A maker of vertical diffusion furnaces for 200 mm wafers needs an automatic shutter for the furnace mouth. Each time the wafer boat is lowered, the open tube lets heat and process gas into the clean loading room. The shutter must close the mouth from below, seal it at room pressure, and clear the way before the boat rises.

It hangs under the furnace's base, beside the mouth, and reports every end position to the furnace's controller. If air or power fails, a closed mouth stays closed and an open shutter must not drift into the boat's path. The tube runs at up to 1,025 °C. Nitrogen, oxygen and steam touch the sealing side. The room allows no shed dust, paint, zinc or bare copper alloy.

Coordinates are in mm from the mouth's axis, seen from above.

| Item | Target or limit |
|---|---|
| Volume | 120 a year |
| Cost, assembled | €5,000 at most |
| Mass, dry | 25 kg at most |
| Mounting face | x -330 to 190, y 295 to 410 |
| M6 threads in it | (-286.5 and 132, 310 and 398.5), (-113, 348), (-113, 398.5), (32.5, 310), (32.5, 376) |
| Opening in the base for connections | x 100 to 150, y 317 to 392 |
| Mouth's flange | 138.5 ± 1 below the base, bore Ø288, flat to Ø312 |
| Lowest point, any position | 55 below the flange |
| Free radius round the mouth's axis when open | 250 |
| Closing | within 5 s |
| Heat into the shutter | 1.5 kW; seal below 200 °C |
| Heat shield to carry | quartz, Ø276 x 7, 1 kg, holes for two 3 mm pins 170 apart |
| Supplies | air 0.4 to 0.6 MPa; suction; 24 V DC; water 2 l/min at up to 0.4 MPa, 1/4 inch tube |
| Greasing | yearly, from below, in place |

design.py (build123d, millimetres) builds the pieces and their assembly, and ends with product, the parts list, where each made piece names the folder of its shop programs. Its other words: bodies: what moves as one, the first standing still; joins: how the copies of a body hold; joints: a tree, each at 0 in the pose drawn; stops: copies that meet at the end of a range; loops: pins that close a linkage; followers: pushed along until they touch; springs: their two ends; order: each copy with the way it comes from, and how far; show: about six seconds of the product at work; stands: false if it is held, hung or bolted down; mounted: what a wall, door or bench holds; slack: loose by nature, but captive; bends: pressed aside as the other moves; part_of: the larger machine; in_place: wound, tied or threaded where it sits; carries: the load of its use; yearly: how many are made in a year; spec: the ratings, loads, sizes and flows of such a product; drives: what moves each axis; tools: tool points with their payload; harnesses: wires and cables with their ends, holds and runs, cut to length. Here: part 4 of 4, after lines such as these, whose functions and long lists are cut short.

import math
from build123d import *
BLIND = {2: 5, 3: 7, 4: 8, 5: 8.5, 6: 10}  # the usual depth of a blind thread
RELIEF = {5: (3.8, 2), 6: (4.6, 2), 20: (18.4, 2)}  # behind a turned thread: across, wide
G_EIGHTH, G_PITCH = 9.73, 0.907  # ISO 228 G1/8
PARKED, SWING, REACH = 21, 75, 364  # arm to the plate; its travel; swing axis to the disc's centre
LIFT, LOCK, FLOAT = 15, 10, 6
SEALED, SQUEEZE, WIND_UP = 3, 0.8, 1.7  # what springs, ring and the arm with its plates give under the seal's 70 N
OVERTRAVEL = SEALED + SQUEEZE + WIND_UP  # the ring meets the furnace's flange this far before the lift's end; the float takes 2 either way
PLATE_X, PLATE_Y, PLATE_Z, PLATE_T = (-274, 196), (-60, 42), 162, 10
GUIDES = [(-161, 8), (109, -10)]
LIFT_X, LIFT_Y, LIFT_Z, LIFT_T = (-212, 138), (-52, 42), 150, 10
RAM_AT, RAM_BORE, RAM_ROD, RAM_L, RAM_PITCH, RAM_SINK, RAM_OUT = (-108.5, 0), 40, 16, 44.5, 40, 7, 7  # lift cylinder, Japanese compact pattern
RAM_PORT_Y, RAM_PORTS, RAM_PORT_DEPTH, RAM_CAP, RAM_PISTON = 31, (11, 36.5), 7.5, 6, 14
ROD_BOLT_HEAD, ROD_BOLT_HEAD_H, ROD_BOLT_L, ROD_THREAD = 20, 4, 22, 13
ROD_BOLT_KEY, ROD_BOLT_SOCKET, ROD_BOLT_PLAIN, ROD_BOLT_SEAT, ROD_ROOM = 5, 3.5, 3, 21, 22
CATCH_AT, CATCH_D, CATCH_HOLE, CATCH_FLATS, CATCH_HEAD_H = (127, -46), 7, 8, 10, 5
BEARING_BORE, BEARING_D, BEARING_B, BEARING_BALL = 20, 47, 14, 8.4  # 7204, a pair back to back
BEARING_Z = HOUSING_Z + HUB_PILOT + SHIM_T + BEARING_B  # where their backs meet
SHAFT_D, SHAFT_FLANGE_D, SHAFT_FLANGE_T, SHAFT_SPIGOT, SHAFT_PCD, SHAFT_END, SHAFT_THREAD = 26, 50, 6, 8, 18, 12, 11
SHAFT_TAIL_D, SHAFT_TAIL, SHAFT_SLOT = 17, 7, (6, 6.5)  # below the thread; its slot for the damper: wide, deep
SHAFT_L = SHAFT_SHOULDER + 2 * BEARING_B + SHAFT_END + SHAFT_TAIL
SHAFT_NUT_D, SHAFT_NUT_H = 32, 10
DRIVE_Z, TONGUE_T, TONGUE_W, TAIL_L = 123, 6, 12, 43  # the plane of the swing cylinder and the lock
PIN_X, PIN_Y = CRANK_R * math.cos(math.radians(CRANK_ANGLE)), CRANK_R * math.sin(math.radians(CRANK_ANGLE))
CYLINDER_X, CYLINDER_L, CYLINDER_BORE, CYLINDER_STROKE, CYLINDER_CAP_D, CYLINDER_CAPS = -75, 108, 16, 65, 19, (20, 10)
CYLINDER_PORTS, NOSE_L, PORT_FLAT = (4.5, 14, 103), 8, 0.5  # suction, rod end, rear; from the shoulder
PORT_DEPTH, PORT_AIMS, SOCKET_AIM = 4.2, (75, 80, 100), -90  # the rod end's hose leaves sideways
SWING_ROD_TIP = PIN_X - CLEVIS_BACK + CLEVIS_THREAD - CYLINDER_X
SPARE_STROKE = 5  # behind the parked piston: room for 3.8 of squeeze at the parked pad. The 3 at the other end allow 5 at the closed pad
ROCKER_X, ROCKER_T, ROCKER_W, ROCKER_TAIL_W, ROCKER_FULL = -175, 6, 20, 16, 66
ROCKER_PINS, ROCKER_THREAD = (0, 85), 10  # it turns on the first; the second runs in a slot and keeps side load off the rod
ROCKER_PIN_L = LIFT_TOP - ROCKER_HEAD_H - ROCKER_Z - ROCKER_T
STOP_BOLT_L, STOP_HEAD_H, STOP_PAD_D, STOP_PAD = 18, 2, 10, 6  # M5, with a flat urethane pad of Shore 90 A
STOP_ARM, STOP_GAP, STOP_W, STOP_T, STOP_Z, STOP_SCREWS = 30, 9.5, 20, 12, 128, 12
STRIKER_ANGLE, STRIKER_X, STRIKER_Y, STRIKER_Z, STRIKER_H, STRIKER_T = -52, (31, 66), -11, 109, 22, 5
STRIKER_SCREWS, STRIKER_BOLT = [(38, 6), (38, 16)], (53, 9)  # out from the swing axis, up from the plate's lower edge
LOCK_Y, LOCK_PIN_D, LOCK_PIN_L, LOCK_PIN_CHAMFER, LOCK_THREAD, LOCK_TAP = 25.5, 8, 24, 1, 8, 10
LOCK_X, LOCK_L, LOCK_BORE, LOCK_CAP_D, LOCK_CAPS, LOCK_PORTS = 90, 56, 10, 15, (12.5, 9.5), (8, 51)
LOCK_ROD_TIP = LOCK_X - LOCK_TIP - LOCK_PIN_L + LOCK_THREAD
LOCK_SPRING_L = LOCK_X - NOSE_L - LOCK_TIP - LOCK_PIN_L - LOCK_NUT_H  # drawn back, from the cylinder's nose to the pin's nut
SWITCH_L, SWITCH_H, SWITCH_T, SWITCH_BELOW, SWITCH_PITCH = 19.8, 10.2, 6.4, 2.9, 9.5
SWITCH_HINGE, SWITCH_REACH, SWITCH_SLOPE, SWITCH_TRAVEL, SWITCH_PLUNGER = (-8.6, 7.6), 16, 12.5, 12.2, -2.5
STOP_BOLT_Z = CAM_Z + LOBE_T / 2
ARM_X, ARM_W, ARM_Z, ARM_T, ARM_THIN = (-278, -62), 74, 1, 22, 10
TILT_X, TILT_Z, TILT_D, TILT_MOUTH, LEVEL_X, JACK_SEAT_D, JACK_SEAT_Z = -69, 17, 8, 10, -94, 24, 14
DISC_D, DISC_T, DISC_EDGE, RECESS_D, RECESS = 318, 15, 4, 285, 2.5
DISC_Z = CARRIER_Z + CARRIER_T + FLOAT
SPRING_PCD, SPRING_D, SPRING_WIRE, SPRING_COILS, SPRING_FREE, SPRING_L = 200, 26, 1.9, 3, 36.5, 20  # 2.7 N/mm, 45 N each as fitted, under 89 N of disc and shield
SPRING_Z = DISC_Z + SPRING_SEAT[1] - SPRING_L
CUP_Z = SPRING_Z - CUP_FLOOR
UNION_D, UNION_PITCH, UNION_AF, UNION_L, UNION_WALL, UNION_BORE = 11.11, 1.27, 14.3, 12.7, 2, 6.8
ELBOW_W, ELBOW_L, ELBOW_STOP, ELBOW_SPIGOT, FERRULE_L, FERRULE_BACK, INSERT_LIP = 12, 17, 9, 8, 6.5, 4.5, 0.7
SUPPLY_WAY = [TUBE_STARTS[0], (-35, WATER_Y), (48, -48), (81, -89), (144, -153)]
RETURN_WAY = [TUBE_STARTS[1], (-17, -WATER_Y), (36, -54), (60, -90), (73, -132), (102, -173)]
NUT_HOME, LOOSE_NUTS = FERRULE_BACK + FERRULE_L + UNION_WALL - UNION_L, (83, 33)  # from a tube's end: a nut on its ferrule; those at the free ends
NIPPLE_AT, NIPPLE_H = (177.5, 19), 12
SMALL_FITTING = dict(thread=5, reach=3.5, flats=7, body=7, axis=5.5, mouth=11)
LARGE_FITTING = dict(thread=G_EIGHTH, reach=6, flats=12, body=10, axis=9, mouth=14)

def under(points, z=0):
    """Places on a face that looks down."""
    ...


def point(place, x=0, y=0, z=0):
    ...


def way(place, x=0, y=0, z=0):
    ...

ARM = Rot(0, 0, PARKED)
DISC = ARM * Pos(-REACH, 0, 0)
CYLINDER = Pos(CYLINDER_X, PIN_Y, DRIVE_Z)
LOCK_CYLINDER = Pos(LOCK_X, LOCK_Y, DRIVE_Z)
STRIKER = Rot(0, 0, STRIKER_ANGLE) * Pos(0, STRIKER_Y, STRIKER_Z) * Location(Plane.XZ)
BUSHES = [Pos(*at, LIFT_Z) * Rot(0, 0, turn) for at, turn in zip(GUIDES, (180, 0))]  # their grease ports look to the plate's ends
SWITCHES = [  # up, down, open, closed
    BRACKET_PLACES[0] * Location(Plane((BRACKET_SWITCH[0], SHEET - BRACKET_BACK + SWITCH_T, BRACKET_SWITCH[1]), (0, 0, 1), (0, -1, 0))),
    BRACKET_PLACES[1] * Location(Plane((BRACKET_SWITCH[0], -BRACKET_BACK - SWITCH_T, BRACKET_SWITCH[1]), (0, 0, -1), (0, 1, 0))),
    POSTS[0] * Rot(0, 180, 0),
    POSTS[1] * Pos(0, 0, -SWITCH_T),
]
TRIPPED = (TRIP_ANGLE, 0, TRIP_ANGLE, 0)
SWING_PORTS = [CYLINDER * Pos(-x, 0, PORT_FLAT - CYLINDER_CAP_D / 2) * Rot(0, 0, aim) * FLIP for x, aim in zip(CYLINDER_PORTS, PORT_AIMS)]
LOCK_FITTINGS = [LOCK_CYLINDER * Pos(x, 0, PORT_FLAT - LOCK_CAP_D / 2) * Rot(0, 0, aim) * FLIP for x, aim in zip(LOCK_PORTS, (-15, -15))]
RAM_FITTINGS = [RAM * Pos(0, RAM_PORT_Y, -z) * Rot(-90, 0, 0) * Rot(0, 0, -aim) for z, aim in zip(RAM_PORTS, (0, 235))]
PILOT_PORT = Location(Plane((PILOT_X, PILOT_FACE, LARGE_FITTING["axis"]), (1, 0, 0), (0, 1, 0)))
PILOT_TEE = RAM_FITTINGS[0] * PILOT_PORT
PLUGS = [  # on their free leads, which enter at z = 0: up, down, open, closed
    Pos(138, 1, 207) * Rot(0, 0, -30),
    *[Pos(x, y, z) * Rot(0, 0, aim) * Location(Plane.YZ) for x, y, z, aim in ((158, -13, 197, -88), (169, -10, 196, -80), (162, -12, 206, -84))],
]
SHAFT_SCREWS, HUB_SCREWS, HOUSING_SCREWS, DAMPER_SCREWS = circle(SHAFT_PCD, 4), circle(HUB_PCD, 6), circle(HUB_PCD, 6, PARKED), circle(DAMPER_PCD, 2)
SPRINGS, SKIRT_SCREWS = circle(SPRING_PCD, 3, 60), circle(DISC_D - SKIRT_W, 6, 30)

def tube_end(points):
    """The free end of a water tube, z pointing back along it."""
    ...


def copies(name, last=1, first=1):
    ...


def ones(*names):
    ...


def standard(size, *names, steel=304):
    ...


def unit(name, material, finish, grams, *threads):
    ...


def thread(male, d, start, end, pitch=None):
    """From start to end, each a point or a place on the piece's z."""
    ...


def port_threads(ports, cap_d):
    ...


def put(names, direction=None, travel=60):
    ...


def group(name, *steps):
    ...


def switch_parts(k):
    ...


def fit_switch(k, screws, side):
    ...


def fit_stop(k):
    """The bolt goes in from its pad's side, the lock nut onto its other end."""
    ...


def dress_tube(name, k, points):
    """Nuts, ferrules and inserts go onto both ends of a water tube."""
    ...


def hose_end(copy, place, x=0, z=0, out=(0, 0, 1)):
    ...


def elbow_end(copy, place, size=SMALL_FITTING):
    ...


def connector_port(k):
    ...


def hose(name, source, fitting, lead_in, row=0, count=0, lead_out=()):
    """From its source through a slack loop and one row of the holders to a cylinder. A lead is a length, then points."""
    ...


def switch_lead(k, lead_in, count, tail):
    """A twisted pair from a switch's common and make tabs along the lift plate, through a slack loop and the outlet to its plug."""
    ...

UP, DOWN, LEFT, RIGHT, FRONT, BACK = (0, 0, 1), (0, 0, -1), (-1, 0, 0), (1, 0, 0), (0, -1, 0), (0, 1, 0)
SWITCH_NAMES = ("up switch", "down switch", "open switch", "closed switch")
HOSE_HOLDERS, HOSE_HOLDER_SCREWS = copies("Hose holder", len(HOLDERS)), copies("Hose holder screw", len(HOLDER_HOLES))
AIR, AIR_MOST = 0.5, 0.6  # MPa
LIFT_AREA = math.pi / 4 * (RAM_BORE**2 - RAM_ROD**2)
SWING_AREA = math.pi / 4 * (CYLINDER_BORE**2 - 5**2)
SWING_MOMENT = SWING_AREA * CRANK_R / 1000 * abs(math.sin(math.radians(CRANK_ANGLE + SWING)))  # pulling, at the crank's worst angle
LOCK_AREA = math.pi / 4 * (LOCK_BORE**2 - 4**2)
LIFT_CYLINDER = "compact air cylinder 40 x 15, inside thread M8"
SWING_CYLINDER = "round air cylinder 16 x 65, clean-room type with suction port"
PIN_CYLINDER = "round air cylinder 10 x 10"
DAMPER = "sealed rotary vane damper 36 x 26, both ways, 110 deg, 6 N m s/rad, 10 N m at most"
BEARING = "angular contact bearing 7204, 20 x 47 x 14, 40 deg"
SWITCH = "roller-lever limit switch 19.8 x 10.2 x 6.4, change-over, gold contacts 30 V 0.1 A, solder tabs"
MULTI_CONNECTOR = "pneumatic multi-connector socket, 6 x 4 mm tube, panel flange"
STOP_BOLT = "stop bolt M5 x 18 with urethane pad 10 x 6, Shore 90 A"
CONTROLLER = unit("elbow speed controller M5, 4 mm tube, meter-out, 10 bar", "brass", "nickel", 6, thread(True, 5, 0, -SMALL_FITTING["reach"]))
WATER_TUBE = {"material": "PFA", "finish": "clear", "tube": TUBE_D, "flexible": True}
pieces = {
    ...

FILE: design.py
    **standard("ISO4762 M3x10", "Switch bracket screw", "Tube saddle screw"),
    **standard("ISO4762 M3x12", "Connector screw", "Skirt screw"),
    **standard("ISO4762 M3x14", "Switch post screw"),
    **standard("ISO4762 M4x10", "Arm cover screw"),
    **standard("ISO4762 M4x12 A4-80", "Block screw", "Striker screw", "Guide shaft screw", steel=316),  # 2.9 N m, with thread locker: a guide's head stays shut to 77 N m
    **standard("ISO4762 M4x14", "Wire clip screw"),
    **standard("ISO4762 M4x16", "Lift dog screw"),
    **standard("ISO4762 M4x35", "Crank screw"),
    **standard("ISO4762 M5x10", "Carrier screw"),
    **standard("ISO4762 M5x12", "Damper screw"),
    **standard("ISO4762 M5x14", "Roller bush screw"),
    **standard("ISO4762 M5x20 A4-80", "Pivot shaft screw", steel=316),  # 5.7 N m, with thread locker: the flange stays shut to 140 N m
    **standard("ISO4762 M5x45", "Lift cylinder screw"),
    **standard("ISO4762 M6x25", "Levelling screw"),
    **standard("ISO4762 M6x55", "Hub screw"),
    **standard("ISO7380 M3x8", "Hose holder screw"),
    **standard("ISO7380 M3x16", "Hub cover screw"),
    **standard("ISO7380 M5x25", "Disc screw"),
    **standard("ISO4026 M5x10", "Tilt pin screw"),
    **standard("ISO4026 M8x16", "Jack screw"),
    **standard("ISO4032 M2", "Lift switch nut"),
    **standard("ISO4032 M3", "Switch post nut"),
    **standard("ISO4032 M5", "Clevis nut"),
    **standard("ISO4035 M4", "Lock pin nut"),
    **standard("ISO4035 M5", "Stop nut"),
    **standard("ISO4035 M6", "Rocker nut"),
    **standard("ISO4035 M8", "Jack nut"),
    **standard("ISO4035 M8x1", "Lock cylinder nut"),
    **standard("ISO4035 M10x1", "Swing cylinder nut"),
    **standard("ISO7089 M3", "Connector washer", "Switch bracket washer"),
    **standard("ISO7089 M4", "Striker washer", "Arm cover washer"),
    **standard("ISO2338 3x12", "Crank dowel", "Cam dowel"),
    **standard("DIN6799 4", "Clevis clip"),
    "Spring washer": unit("spring lock washer M4, DIN 127 B, 4.1 x 7.6 x 0.9", "stainless steel 304", "stainless steel", 0.2),
    "Small spring washer": unit("spring lock washer M3, DIN 127 B, 3.1 x 6.2 x 0.8", "stainless steel 304", "stainless steel", 0.1),
    "Conical seat": unit("conical seat washer DIN 6319 D for M6, 7.1 x 12 x 2.8", "stainless steel 303", "stainless steel", 1.3),
    "Spherical washer": unit("spherical washer DIN 6319 C for M6, 6.4 x 12 x 2.3", "stainless steel 303", "stainless steel", 1),
    "Bearing shim": unit("shim ring DIN 988, 37 x 47 x 0.5", "stainless steel 304", "stainless steel", 2.6),
    "Slide washer": unit("ptfe washer M8, 8.4 x 16 x 1.6", "ptfe", "white plastic", 0.5),
    "Shaft nut": unit("precision lock nut M20 x 1, 32 x 10, radial screws", "alloy steel 42CrMo4", "blackened steel", 36, thread(False, BEARING_BORE, 0, SHAFT_NUT_H, 1)),
    "Bearing outer ring": unit(BEARING, "bearing steel 100Cr6", "ground steel", 50),
    "Bearing inner ring": unit(BEARING, "bearing steel 100Cr6", "ground steel", 61),
    "Damper case": unit(DAMPER, "stainless steel 304", "stainless steel", 146, *[thread(False, 5, (*at, 0), (*at, BLIND[5])) for at in DAMPER_SCREWS]),  # sizes and mass are estimates
    "Damper rotor": unit(DAMPER, "stainless steel", "stainless steel", 9),
    "Roller cage": unit("die-set roller cage 25 x 31 x 32, with 48 profiled steel rollers", "aluminium", "aluminium", 28),  # count and mass are estimates; 1800 MPa at 35 N m, of 4000 allowed at rest
    "Wiper": unit("wiper seal for linear shafts, 25 x 35 x 4, NBR", "rubber NBR", "black rubber", 1.9),
    "Grease nipple": unit("miniature drive-in grease nipple, knurled shank 3, 90 degrees", "brass", "nickel", 1.5),
    "Lift cylinder body": unit(LIFT_CYLINDER, "aluminium", "aluminium", 215, *[thread(False, G_EIGHTH, (0, RAM_PORT_Y, -z), (0, RAM_PORT_Y - RAM_PORT_DEPTH, -z), G_PITCH) for z in RAM_PORTS]),
    "Lift cylinder rod": unit(LIFT_CYLINDER, "stainless steel", "stainless steel", 95, thread(False, 8, RAM_OUT, RAM_OUT - ROD_THREAD)),
    "Swing cylinder body": unit(SWING_CYLINDER, "stainless steel 304 and aluminium", "stainless steel", 62, thread(True, 10, (0, 0, 0), (NOSE_L, 0, 0), 1), *port_threads(CYLINDER_PORTS, CYLINDER_CAP_D)),
    "Swing cylinder rod": unit(SWING_CYLINDER, "stainless steel", "chrome", 27, thread(True, 5, (SWING_ROD_TIP - 15, 0, 0), (SWING_ROD_TIP, 0, 0))),
    "Lock cylinder body": unit(PIN_CYLINDER, "stainless steel 304 and aluminium", "stainless steel", 18, thread(True, 8, (0, 0, 0), (NOSE_L, 0, 0), 1), *port_threads(LOCK_PORTS, LOCK_CAP_D)),
    "Lock cylinder rod": unit(PIN_CYLINDER, "stainless steel", "chrome", 8, thread(True, 4, (LOCK_ROD_TIP - 13, 0, 0), (LOCK_ROD_TIP, 0, 0))),
    "Lock spring": unit("compression spring 6.6 x 31, wire 0.65, 11 active coils, 0.67 N/mm, ground ends", "stainless steel 304", "stainless steel", 0.6),
    "Lift speed controller": unit("elbow speed controller G1/8, 4 mm tube, meter-out, 10 bar", "brass", "nickel", 17, thread(True, G_EIGHTH, 0, -LARGE_FITTING["reach"], G_PITCH)),
    "Pilot check valve": unit("pilot-operated check valve with meter-out throttle, G1/8, 4 mm tube, pilot port M5, 10 bar", "brass", "nickel", 30,
                              thread(True, G_EIGHTH, 0, -LARGE_FITTING["reach"], G_PITCH), thread(False, 5, point(PILOT_PORT), point(PILOT_PORT, z=-PORT_DEPTH))),
    "Pilot tee": unit("push-in branch tee M5, 4 mm tube, 10 bar", "brass", "nickel", 6, thread(True, 5, 0, -SMALL_FITTING["reach"])),
    "Swing speed controller": CONTROLLER,
    "Lock speed controller": CONTROLLER,
    "Swivel speed controller": {**CONTROLLER, "bought": "swivel speed controller M5, 4 mm tube, meter-out, 10 bar"},
    "Suction elbow": unit("miniature banjo elbow M5, 4 mm tube", "brass", "nickel", 6, thread(True, 5, 0, -SMALL_FITTING["reach"])),
    "Suction nipple": unit("miniature hose nipple M5, 4 mm tube, with cap nut", "brass", "nickel", 3, thread(True, 5, 0, -4)),
    "Air connector body": unit(MULTI_CONNECTOR, "PBT", "black plastic", 32),
    "Air connector face": unit(MULTI_CONNECTOR, "steel", "chrome", 4),
    "Air connector ring": unit(MULTI_CONNECTOR, "brass", "nickel", 6),
    "Stop bolt": unit(STOP_BOLT, "stainless steel 304", "stainless steel", 4, thread(True, 5, STOP_HEAD_H, STOP_HEAD_H + STOP_BOLT_L)),
    "Stop pad": unit(STOP_BOLT, "rubber PU", "black rubber", 0.5),
    "Switch case": unit(SWITCH, "pbt", "#4a2420 plastic", 1.3),
    "Switch lever": unit(SWITCH, "stainless steel 301", "stainless steel", 0.25),
    "Switch tab": unit(SWITCH, "brass", "silver-plated", 0.1),
    "Cable tie": unit("cable tie 2.5 x 100, blue", "PA6", "#1670b8 plastic", 0.2),
    "Tie mount": unit("self-adhesive tie mount 8 x 5, natural", "PA6", "white plastic", 0.1),
    "Switch plug": unit("crimp plug housing, 2-pole, 4.2 mm pitch, with latch, natural", "PA6", "white plastic", 0.9),
    "O-ring": unit("hollow O-ring, spliced to size AS568-380, 291.47 x 5.33, wall 0.75, FKM 65", "rubber FKM", "black rubber", 18.5),
    "Water elbow": unit("weld elbow for 1/4 inch tube, twin ferrule, 316L", "stainless steel 316L", "stainless steel", 20, thread(True, UNION_D, (ELBOW_W / 2 + 2, 0, 0), (ELBOW_L, 0, 0), UNION_PITCH)),
    "Tube nut": unit("tube fitting nut 1/4 inch, 7/16-20", "stainless steel 316", "stainless steel", 9, thread(False, UNION_D, 0, 8, UNION_PITCH)),
    "Ferrule": unit("ferrule set for 1/4 inch tube", "stainless steel 316", "stainless steel", 1),
    "Tube insert": unit("tube insert for 1/4 inch soft tube", "stainless steel 316", "stainless steel", 0.7),
    "Supply tube": {**WATER_TUBE, "bought": "PFA tube 6.35 x 4.35, cut to 512", "grams": 18.5},
    "Return tube": {**WATER_TUBE, "bought": "PFA tube 6.35 x 4.35, cut to 510", "grams": 18.5},
}
pieces["Rod bolt"]["threads"] = [thread(True, 8, -ROD_BOLT_PLAIN, -ROD_BOLT_L)]
pieces["Catch bolt"]["threads"] = [thread(True, 5, RELIEF[5][1], PLATE_T)]
pieces["Mounting plate"]["threads"] = [thread(False, 5, (*CATCH_AT, 0), (*CATCH_AT, PLATE_T))]
pieces["Stop block"]["threads"] = [thread(False, 5, (0, -STOP_T / 2, STOP_BOLT_Z - STOP_Z), (0, STOP_T / 2, STOP_BOLT_Z - STOP_Z))]
pieces["Striker plate"]["threads"] = [thread(False, 5, (*STRIKER_BOLT, 0), (*STRIKER_BOLT, STRIKER_T))]
pieces["Lock pin"]["threads"] = [thread(False, 4, LOCK_PIN_L, LOCK_PIN_L - LOCK_TAP)]
pieces["Rocker"]["threads"] = [thread(False, 6, (x, 0, 0), (x, 0, ROCKER_T)) for x in ROCKER_PINS]
pieces["Rocker pin"]["threads"] = [thread(True, 6, -ROCKER_PIN_L - RELIEF[6][1], -ROCKER_PIN_L - ROCKER_THREAD)]
pieces["Arm"]["threads"] = [thread(False, 8, (LEVEL_X, 0, JACK_SEAT_Z - ARM_Z), (LEVEL_X, 0, ARM_T))]
pieces["Pivot shaft"]["threads"] = [thread(True, BEARING_BORE, SHAFT_TAIL - SHAFT_L, SHAFT_TAIL + SHAFT_THREAD - SHAFT_L, 1)]

product = {
    "name": "Furnace auto shutter",
    "yearly": 120,
    "part_of": "vertical diffusion furnace",
    "stands": False,
    "mounted": ["Mounting plate-1"],
    "pieces": pieces,
    "bodies": {
        "frame": ["Mounting plate-1"],
        "lift plate": [
            *ones("Lift plate", "Lift cylinder body", "Lift dog", "Lock block", "Lock bracket", "Lock cylinder body", "Lock cylinder nut", "Lock spring", "Wire clip", "Wire clip screw",
                  "Stop block", "Stop bolt", "Stop pad", "Stop nut", "Rocker bush", "Pivot shaft", "Shaft nut", "Damper rotor", "Pilot check valve", "Pilot tee", "Lift speed controller"),
            *[c for name in ("Roller bush", "Roller cage", "Grease nipple", "Lift dog screw", "Lock bracket screw",
                             "Lock speed controller", "Switch post", "Bearing inner ring") for c in copies(name, 2)],
            *[c for name in ("Lift cylinder screw", "Block screw", "Switch post screw", "Switch post nut", "Swing switch screw", "Pivot shaft screw", "Wiper") for c in copies(name, 4)],
            *copies("Roller bush screw", 8), *HOSE_HOLDERS, *HOSE_HOLDER_SCREWS, *switch_parts(3), *switch_parts(4)],
        "arm": [  # levelled once on its tilt pin so that the ring lands flat, then locked by the jack screw
            *ones("Bearing housing", "Crank", "Crank bush", "Switch cam", "Striker plate", "Hub spacer", "Arm root", "Arm", "Tilt pin", "Jack screw", "Jack nut",
                  "Arm cover", "Hub cover", "Tube saddle", "Carrier", "Bearing shim", "Damper case"), "Stop bolt-2", "Stop pad-2", "Stop nut-2",
            *[c for name in ("Bearing outer ring", "Crank dowel", "Cam dowel", "Striker washer", "Striker screw", "Tilt pin screw", "Levelling screw", "Arm cover washer", "Arm cover screw",
                             "Spring washer", "Tube saddle screw", "Conical seat", "Spherical washer", "Damper screw") for c in copies(name, 2)],
            *[c for name in ("Cover spacer", "Hub cover screw", "Spring cup", "Guide bush", "Seal spring") for c in copies(name, 3)],
            *copies("Crank screw", 4), *copies("Hub screw", 6), *copies("Carrier screw", 6)],
        "disc": [  # the tubes bend between the elbows, the saddle and the furnace's fittings
            *ones("Disc", "Channel lid", "Skirt", "O-ring", "Supply tube", "Return tube"), *copies("Face pin", 2), *copies("Water elbow", 2),
            *copies("Guide sleeve", 3), *copies("Disc screw", 3), *copies("Skirt screw", 6),
            *copies("Tube nut", 2), *copies("Ferrule", 4), *copies("Tube insert", 4)],
        "supply nut": ["Tube nut-3"],
        "return nut": ["Tube nut-4"],
        **{f"{name} plug": [f"Switch plug-{k}"] for k, name in enumerate(SWITCH_NAMES, 1)},
        "swing cylinder": [*ones("Rocker", "Nose plate", "Swing cylinder body", "Swing cylinder nut", "Suction elbow"),
                           *[c for name in ("Rocker pin", "Rocker nut", "Slide washer", "Nose plate screw") for c in copies(name, 2)],
                           *ones("Swing speed controller", "Swivel speed controller")],
        "swing rod": ones("Swing cylinder rod", "Clevis", "Clevis nut", "Clevis pin", "Clevis clip"),
        "lock pin": ones("Lock cylinder rod", "Lock pin", "Lock pin nut"),
        **{f"{name} lever": [f"Switch lever-{k}"] for k, name in enumerate(SWITCH_NAMES, 1)},
    },
    "joins": [
        ["Channel lid-1", "Disc-1", "weld"],  # TIG, all round: the root face is fused through and the bevel filled with 316L, so the faced seam is as deep as the lid
        *[[elbow, "Channel lid-1", "weld"] for elbow in copies("Water elbow", 2)],  # TIG
        *[[f"Roller cage-{k}", f"Roller bush-{k}", "rests"] for k in (1, 2)],  # with the lift up; a cage follows half its stroke
        *[[wiper, bush, "press"] for wiper, bush in zip(copies("Wiper", 4), copies("Roller bush", 2) * 2)],
        *[[f"Grease nipple-{k}", f"Roller bush-{k}", "press"] for k in (1, 2)], ["Tie mount-1", "Switch bracket-1", "glue"],
        *[[pin, "Disc-1", "press"] for pin in copies("Face pin", 2)],
        *[[cup, "Carrier-1", "press"] for cup in copies("Spring cup", 3)],
        *[[bush, cup, "press"] for bush, cup in zip(copies("Guide bush", 3), copies("Spring cup", 3))],
        *[[dowel, "Bearing housing-1", "press"] for dowel in copies("Crank dowel", 2)],
        *[[dowel, "Crank-1", "press"] for dowel in copies("Cam dowel", 2)],
        ["Crank bush-1", "Crank-1", "press"], ["Rocker bush-1", "Lift plate-1", "press"], ["Outlet bush-1", "Outlet plate-1", "snap"],
        *[[f"Stop pad-{k}", f"Stop bolt-{k}", "glue"] for k in (1, 2)],  # bonded on, as sold
        *[[part, "Air connector body-1", "press"] for part in ones("Air connector ring", "Air connector face")],  # one unit as sold
        # An insert is pushed in by hand, and gripped once its ferrule is swaged
        *[[f"{piece}-{k}", tube, how] for k, tube in enumerate(ones("Supply tube", "Return tube") * 2, 1) for piece, how in (("Ferrule", "crimp"), ("Tube insert", "press"))],
    ],
    "joints": [
        {"name": "lift", "type": "slide", "on": "frame", "moves": "lift plate", "at": [*GUIDES[0], LIFT_Z], "axis": UP, "range": [-LIFT, 0]},
        {"name": "swing", "type": "hinge", "on": "lift plate", "moves": "arm", "at": [0, 0, BEARING_Z], "axis": UP, "range": [0, SWING]},
        {"name": "float", "type": "slide", "on": "arm", "moves": "disc", "at": point(DISC, *SPRINGS[0], CUP_Z), "axis": UP, "range": [-FLOAT, 0]},  # it also tips and shifts a little
        {"name": "rocker", "type": "hinge", "on": "lift plate", "moves": "swing cylinder", "at": [ROCKER_X, PIN_Y, LIFT_Z], "axis": UP, "range": [-3, 3]},
        {"name": "swing stroke", "type": "slide", "on": "swing cylinder", "moves": "swing rod", "at": point(CYLINDER), "axis": RIGHT, "range": [-SPARE_STROKE, CYLINDER_STROKE - SPARE_STROKE]},
        {"name": "lock", "type": "slide", "on": "lift plate", "moves": "lock pin", "at": point(LOCK_CYLINDER), "axis": LEFT, "range": [0, LOCK]},
        *[{"name": name, "type": "hinge", "on": on, "moves": f"{name} lever", "at": point(place, *SWITCH_HINGE, SWITCH_T / 2), "axis": way(place, z=-1), "range": [-turn, SWITCH_TRAVEL - turn]}
          for name, on, place, turn in zip(SWITCH_NAMES, ("frame", "frame", "lift plate", "lift plate"), SWITCHES, TRIPPED)],
        # The loose nuts can also be pushed back round the tubes' bends
        *[{"name": name, "type": "slide", "on": "disc", "moves": name, "at": point(tube_end(path), z=back), "axis": way(tube_end(path), z=-1), "range": [0, back - NUT_HOME], "slack": True}
          for name, path, back in zip(("supply nut", "return nut"), (SUPPLY_WAY, RETURN_WAY), LOOSE_NUTS)],
        # The plugs hang on the leads' free ends.
        *[{"name": f"{name} plug", "type": "ball", "on": "frame", "moves": f"{name} plug", "at": point(place), "axis": way(place, z=1), "slack": True} for name, place in zip(SWITCH_NAMES, PLUGS)],
    ],
    "loops": [{"between": ["swing rod", "arm"], "at": [PIN_X, PIN_Y, DRIVE_Z], "axis": UP}],
    "stops": [
        *[{"joint": "lift", "at": end, "between": ones("Lift cylinder body", "Lift cylinder rod")} for end in (0, -LIFT)],
        {"joint": "swing", "at": 0, "between": ["Switch cam-1", "Stop pad-1"]},
        {"joint": "swing", "at": SWING, "between": ["Stop pad-2", "Lock block-1"]},
        {"joint": "float", "at": 0, "between": ones("Guide sleeve", "Guide bush")},
        {"joint": "float", "at": -FLOAT, "between": ones("Disc", "Carrier")},
        *[{"joint": "lock", "at": end, "between": ones("Lock cylinder rod", "Lock cylinder body")} for end in (0, LOCK)],
    ],
    "followers": [{"joint": name, "between": [f"Switch lever-{k}", f"{dog_name}-1"], "toward": -1}
                  for k, (name, dog_name) in enumerate(zip(SWITCH_NAMES, ("Lift dog", "Lift dog", "Switch cam", "Switch cam")), 1)],
    "bends": [[tube, other] for tube in ones("Supply tube", "Return tube") for other in ones("Tube saddle", "Hub cover", "Arm cover")],  # as the disc sinks
    "springs": [
        *[{"copy": f"Seal spring-{k}", "from": ["arm", point(DISC, *at, SPRING_Z)], "to": ["disc", point(DISC, *at, SPRING_Z + SPRING_L)]} for k, at in enumerate(SPRINGS, 1)],
        {"copy": "Lock spring-1", "from": ["lift plate", [LOCK_X - NOSE_L, LOCK_Y, DRIVE_Z]], "to": ["lock pin", [LOCK_X - NOSE_L - LOCK_SPRING_L, LOCK_Y, DRIVE_Z]]},
    ],
    "drives": [
        {"joint": "lift", "by": ones("Lift cylinder rod", "Lift cylinder body"), "rated": round(AIR * LIFT_AREA), "peak": round(AIR_MOST * LIFT_AREA), "speed": 15, "brake": True},  # by its check valve
        {"joint": "swing", "by": ones("Swing cylinder body", "Swing cylinder rod"), "rated": round(AIR * SWING_MOMENT, 1), "peak": round(AIR_MOST * SWING_MOMENT, 1), "speed": 30, "brake": False},
        {"joint": "lock", "by": ones("Lock cylinder body", "Lock cylinder rod"), "rated": round(AIR * LOCK_AREA), "peak": round(AIR_MOST * LOCK_AREA), "speed": 50, "brake": False},
    ],
    # The furnace feeds everything, and its emergency stop cuts the valves.
    #   24 V DC, 10 mA each, from four inputs of its controller: the make contacts of the up, down, open and closed switches, by the leads of those names.
    #   Air, 0.4 to 0.6 MPa, from three 5/2 valves, by the connector: ports 1 and 2 swing, 3 and 4 lock, 5 and 6 lift.
    #   If the air or a hose fails, the check valve in the lift cylinder's rod-end port keeps the disc up; only air in the down line opens it. The lock's spring drives the pin out.
    #   Sealed, the lift bears 168 N of weight, 70 N of seal force and about 60 N of friction: 70% of its 422 N at 0.4 MPa. It needs 0.28 MPa, and 0.05 more for the check valve.
    #   Suction, by the nipples: the swing cylinder's rod seal. Water, 2 l/min at up to 0.4 MPa, by the two tubes: the disc.
    "harnesses": [
        switch_lead(1, [30, "bracket", 145, [-203, -22, 153], [-201, -8, 135], [-198, 15, 126], [-182, 46, 140]], 5, 101),
        switch_lead(2, [30, "bracket", 143, [-243, 26, 154], [-236, 45, 142], [-195, 48, 138]], 5, 98),
        switch_lead(3, [87, [-74, 0, 138], [-75, 30, 143], [-69, 46, 151]], 4, 92),
        switch_lead(4, [124, [71, -31, 140], [79, -15, 143], [80, 14, 143], [82, 36, 144], [93, 47, 151]], 1, 91),
        hose("Swing close hose", connector_port(2), elbow_end("Swing speed controller-1", SWING_PORTS[2]),
             [168, [174, -3, 127], [190, 24, 127], [175, 52, 143]], 0, 5, [131, [-183, 43, 138], [-192, 10, 114]]),
        hose("Swing open hose", connector_port(1), elbow_end("Swivel speed controller-1", SWING_PORTS[1] * Rot(0, 0, SOCKET_AIM)),
             [180, [182, -7, 122], [198, 21, 123], [179, 45, 141]], 1, 5, [184, [-178, 39, 131], [-185, 5, 113], [-160, -22, 107]]),
        hose("Lift up hose", connector_port(6), elbow_end("Pilot check valve-1", RAM_FITTINGS[0], LARGE_FITTING),
             [197, [184, -12, 118], [202, 20, 118], [181, 49, 137]], 2, 4, [47]),
        hose("Lift down hose", connector_port(5), elbow_end("Pilot tee-1", PILOT_TEE),
             [201, [178, -13, 114], [199, 20, 112], [178, 45, 132]], 3, 4, [67]),
        hose("Lift link hose", elbow_end("Pilot tee-1", PILOT_TEE * Rot(0, 0, 180)), elbow_end("Lift speed controller-1", RAM_FITTINGS[1], LARGE_FITTING),
             [85, [-156, 40, 109], [-140, 40, 90]]),
        hose("Suction hose", hose_end("Suction nipple-2", under([NIPPLE_AT], PLATE_Z)[0], z=NIPPLE_H), elbow_end("Suction elbow-1", SWING_PORTS[0]),
             [92, [168, 28, 127], [147, 45, 127]], 4, 4, [107, [-70, 41, 123], [-73, 10, 109]]),
        hose("Lock hose", connector_port(3), elbow_end("Lock speed controller-2", LOCK_FITTINGS[1]), [98, [164, -12, 116], [174, 10, 106]]),
        hose("Unlock hose", connector_port(4), elbow_end("Lock speed controller-1", LOCK_FITTINGS[0]), [104, [152, -16, 122], [141, 8, 111]]),
    ],
    "tools": [{"on": "Disc-1", "at": point(DISC, z=DISC_Z + DISC_T - RECESS), "payload_kg": 1}],  # a quartz shield in the recess
    # At mid-float the springs press the seal on with 70 N (6 N more or less for each mm of the flange's height), which squeezes the ring about 15%, for a tube at room pressure. Its groove allows 18%.
    "carries": [{"on": ["Disc-1"], "newtons": 180}],  # what arm and disc must bear if the float is run to its end
    "order": [
        group("disc", put(ones("Disc")), put(ones("Channel lid"), DOWN), put(copies("Water elbow", 2), DOWN), put(copies("Face pin", 2), UP),
              put(ones("Skirt"), DOWN), put(copies("Skirt screw", 6), DOWN)),
        dress_tube("Supply tube", 1, SUPPLY_WAY),
        dress_tube("Return tube", 2, RETURN_WAY),
        group("parked stop", put(ones("Stop block")), *fit_stop(1)),
        group("striker", put(ones("Striker plate")), *fit_stop(2)),
        group("hub",
              put(ones("Bearing housing")),
              *[put([f"Bearing outer ring-{k}", f"Bearing inner ring-{k}"], DOWN) for k in (1, 2)],
              put(copies("Crank dowel", 2), UP), put(ones("Crank"), UP), put(ones("Crank bush"), UP),
              put(copies("Cam dowel", 2), UP), put(ones("Switch cam"), UP), put(copies("Crank screw", 4), UP),
              *[put(names, way(STRIKER, z=1)) for names in (["@striker"], copies("Striker washer", 2), copies("Striker screw", 2))],
              put(ones("Pivot shaft"), UP, 110), put(ones("Shaft nut"), DOWN)),
        group("swing cylinder",
              put(ones("Rocker")), put(ones("Nose plate"), RIGHT), put(copies("Nose plate screw", 2), RIGHT),
              put(ones("Swing cylinder body", "Swing cylinder rod"), LEFT, 170), put(ones("Swing cylinder nut"), RIGHT), put(ones("Clevis nut"), RIGHT), put(ones("Clevis"), RIGHT),
              put(ones("Suction elbow"), DOWN), put(ones("Swivel speed controller", "Swing speed controller"), DOWN)),
        *[group(f"guide {k}", put([f"Roller bush-{k}"]), put([f"Wiper-{k}"], DOWN), put([f"Roller cage-{k}"], UP), put([f"Wiper-{k + 2}"], UP), put([f"Grease nipple-{k}"], way(place, 1)))
          for k, place in enumerate(BUSHES, 1)],
        group("open switch", put(ones("Switch post")), put(copies("Switch post nut", 2), DOWN), *fit_switch(3, copies("Swing switch screw", 2), 1)),
        group("closed switch", put(["Switch post-2"]), put(copies("Switch post nut", 4, 3), DOWN), *fit_switch(4, copies("Swing switch screw", 4, 3), -1)),
        group("lift plate",
              put(ones("Lift plate")), put(ones("Rocker bush"), UP),
              put(["@guide 1"], DOWN), put(["@guide 2"], DOWN), put(copies("Roller bush screw", 8), DOWN, 70),
              put(ones("Lock bracket"), DOWN), put(copies("Lock bracket screw", 2), DOWN),
              put(ones("Lock cylinder body", "Lock cylinder rod"), RIGHT, 90), put(ones("Lock cylinder nut"), LEFT), put(ones("Lock spring"), LEFT), put(ones("Lock pin nut"), LEFT), put(ones("Lock pin"), LEFT),
              put(ones("Lock block"), LEFT), put(copies("Block screw", 4, 3), UP), put(copies("Lock speed controller", 2), DOWN),
              put(["@closed switch"], DOWN), put(copies("Switch post screw", 4, 3), UP),
              put(["@hub"], DOWN), put(copies("Pivot shaft screw", 4), UP),
              put(["@parked stop"], BACK), put(copies("Block screw", 2), UP),
              put(["@open switch"], DOWN, 110), put(copies("Switch post screw", 2), UP),
              put(ones("Lift cylinder body", "Lift cylinder rod"), DOWN, 110), put(copies("Lift cylinder screw", 4), DOWN, 110),
              put(ones("Pilot check valve"), BACK), {"put": ones("Pilot tee"), "path": [[0, 0, -5], [0, 40, 0]]}, put(ones("Lift speed controller"), BACK),
              put(["@swing cylinder"], FRONT), put(["Slide washer-1"], FRONT), put(["Slide washer-2"], UP), put(copies("Rocker pin", 2), UP),
              {"put": copies("Rocker nut", 2), "path": [[0, 0, -5], [0, -40, 0]]},
              {"put": ones("Clevis pin"), "path": [[0, 0, 16], [0, -40, 0]]}, put(ones("Clevis clip"), FRONT),
              put(HOSE_HOLDERS, BACK), put(HOSE_HOLDER_SCREWS, BACK), put(ones("Wire clip"), RIGHT), put(ones("Wire clip screw"), RIGHT),
              put(ones("Rod spacer"), UP)),
        put(ones("Mounting plate")),
        put(copies("Switch bracket", 2), DOWN), put(copies("Switch bracket washer", 4), DOWN, 80), put(copies("Switch bracket screw", 4), DOWN, 80),
        *fit_switch(1, copies("Lift switch screw", 2), -1), *fit_switch(2, copies("Lift switch screw", 4, 3), -1),
        put(copies("Lift switch nut", 4), FRONT, 10), put(ones("Tie mount"), FRONT),
        put(copies("Guide shaft", 2), DOWN, 80), put(copies("Guide shaft screw", 8), UP),
        put(ones("Air connector body", "Air connector face", "Air connector ring"), UP), put(copies("Connector washer", 4), UP),
        put(copies("Small spring washer", 4), UP), put(copies("Connector screw", 4), UP),
        put(ones("Outlet plate"), UP), put(ones("Outlet bush"), UP), put(copies("Small spring washer", 6, 5), UP), put(copies("Outlet screw", 2), UP),
        put(["Suction nipple-1"], UP), put(["Suction nipple-2"], DOWN, 110), put(["Wire clip-2"], DOWN, 110), put(["Wire clip screw-2"], DOWN, 110),
        put(["@lift plate"], DOWN, 110), put(ones("Rod bolt"), UP), put(ones("Catch bolt"), DOWN, 130),
        put(ones("Lift dog"), BACK, 100), put(copies("Lift dog screw", 2), LEFT, 80),
        group("arm root", put(ones("Arm root")), put(ones("Damper case", "Damper rotor"), UP), put(copies("Damper screw", 2), DOWN)),
        put(ones("Bearing shim"), DOWN), put(ones("Hub spacer"), DOWN), put(["@arm root"], DOWN), put(copies("Hub screw", 6), DOWN, 90),

        group("arm",
              put(ones("Arm")), put(ones("Carrier"), UP), put(copies("Carrier screw", 6), DOWN), put(copies("Spring cup", 3), UP), put(copies("Guide bush", 3), DOWN),
              put(copies("Seal spring", 3), UP), put(["@disc"], UP),
              put(copies("Guide sleeve", 3), DOWN), put(copies("Disc screw", 3), DOWN), put(ones("O-ring"), UP)),
        put(["@arm"], DOWN), put(ones("Tilt pin"), way(ARM, y=-1), 100), put(copies("Tilt pin screw", 2), DOWN),
        *[put(copies(name, 2), DOWN) for name in ("Conical seat", "Spherical washer", "Levelling screw")], put(ones("Jack screw"), DOWN), put(ones("Jack nut"), DOWN),
        *[{"put": [tube], "path": [way(ARM, 9), [0, 0, -40]]} for tube in ("@return tube", "@supply tube")],
        put(ones("Tube saddle"), DOWN), put(copies("Tube saddle screw", 2), DOWN),
        put(copies("Cover spacer", 3), DOWN), put(ones("Hub cover"), DOWN), put(copies("Hub cover screw", 3), DOWN),
        put(ones("Arm cover"), DOWN),
        *[put([f"{piece}-{k}"], way(ARM, y=side)) for k, side in ((1, -1), (2, 1)) for piece in ("Arm cover washer", "Spring washer", "Arm cover screw")],
        {"put": ones("Cable tie"), "in_place": "tied"}, put(copies("Switch plug", 4), UP),
    ],
    "show": [
        {"move": {"lift": -LIFT}, "seconds": 1},
        {"move": {"swing": SWING}, "seconds": 2.5},
        {"move": {"lift": -OVERTRAVEL}, "seconds": 0.5},
        {"move": {"lift": 0, "float": -SEALED}, "seconds": 0.5},
        {"move": {"lift": -OVERTRAVEL, "float": 0}, "seconds": 0.5},
        {"move": {"lift": -LIFT}, "seconds": 0.5},
        {"move": {"swing": 0}, "seconds": 2.5},
        {"move": {"lock": LOCK}, "seconds": 0.3},
    ],
    "spec": {
        "size": [695, 345, None],
        "grams": 20000,
        "wafer": 200, "range_c": [20, 200], "bar": 6, "volts": 24, "watts": 1,
        "wetted": ones("Disc", "O-ring") + copies("Face pin", 2), "meets": ["N2", "O2", "H2O"],
        "mates": [["Supply tube-1", "tube 6.35", point(tube_end(SUPPLY_WAY)), way(tube_end(SUPPLY_WAY), z=-1)],  # the loose ends, before they are led round to their unions
                  ["Return tube-1", "tube 6.35", point(tube_end(RETURN_WAY)), way(tube_end(RETURN_WAY), z=-1)]],
        "flows": [{"of": "water", "bar": 4, "in": point(tube_end(SUPPLY_WAY), z=2), "out": point(tube_end(RETURN_WAY), z=2), "bore": 3}],
        "work": [{"drive": "swing stroke", "by": "fluid", "out": "swing", "travel": SWING, "newtons": 1500, "rated": round(AIR * SWING_AREA)}],
        "loads": [{"in": "Disc-1", "bar": 4}],
    },
}
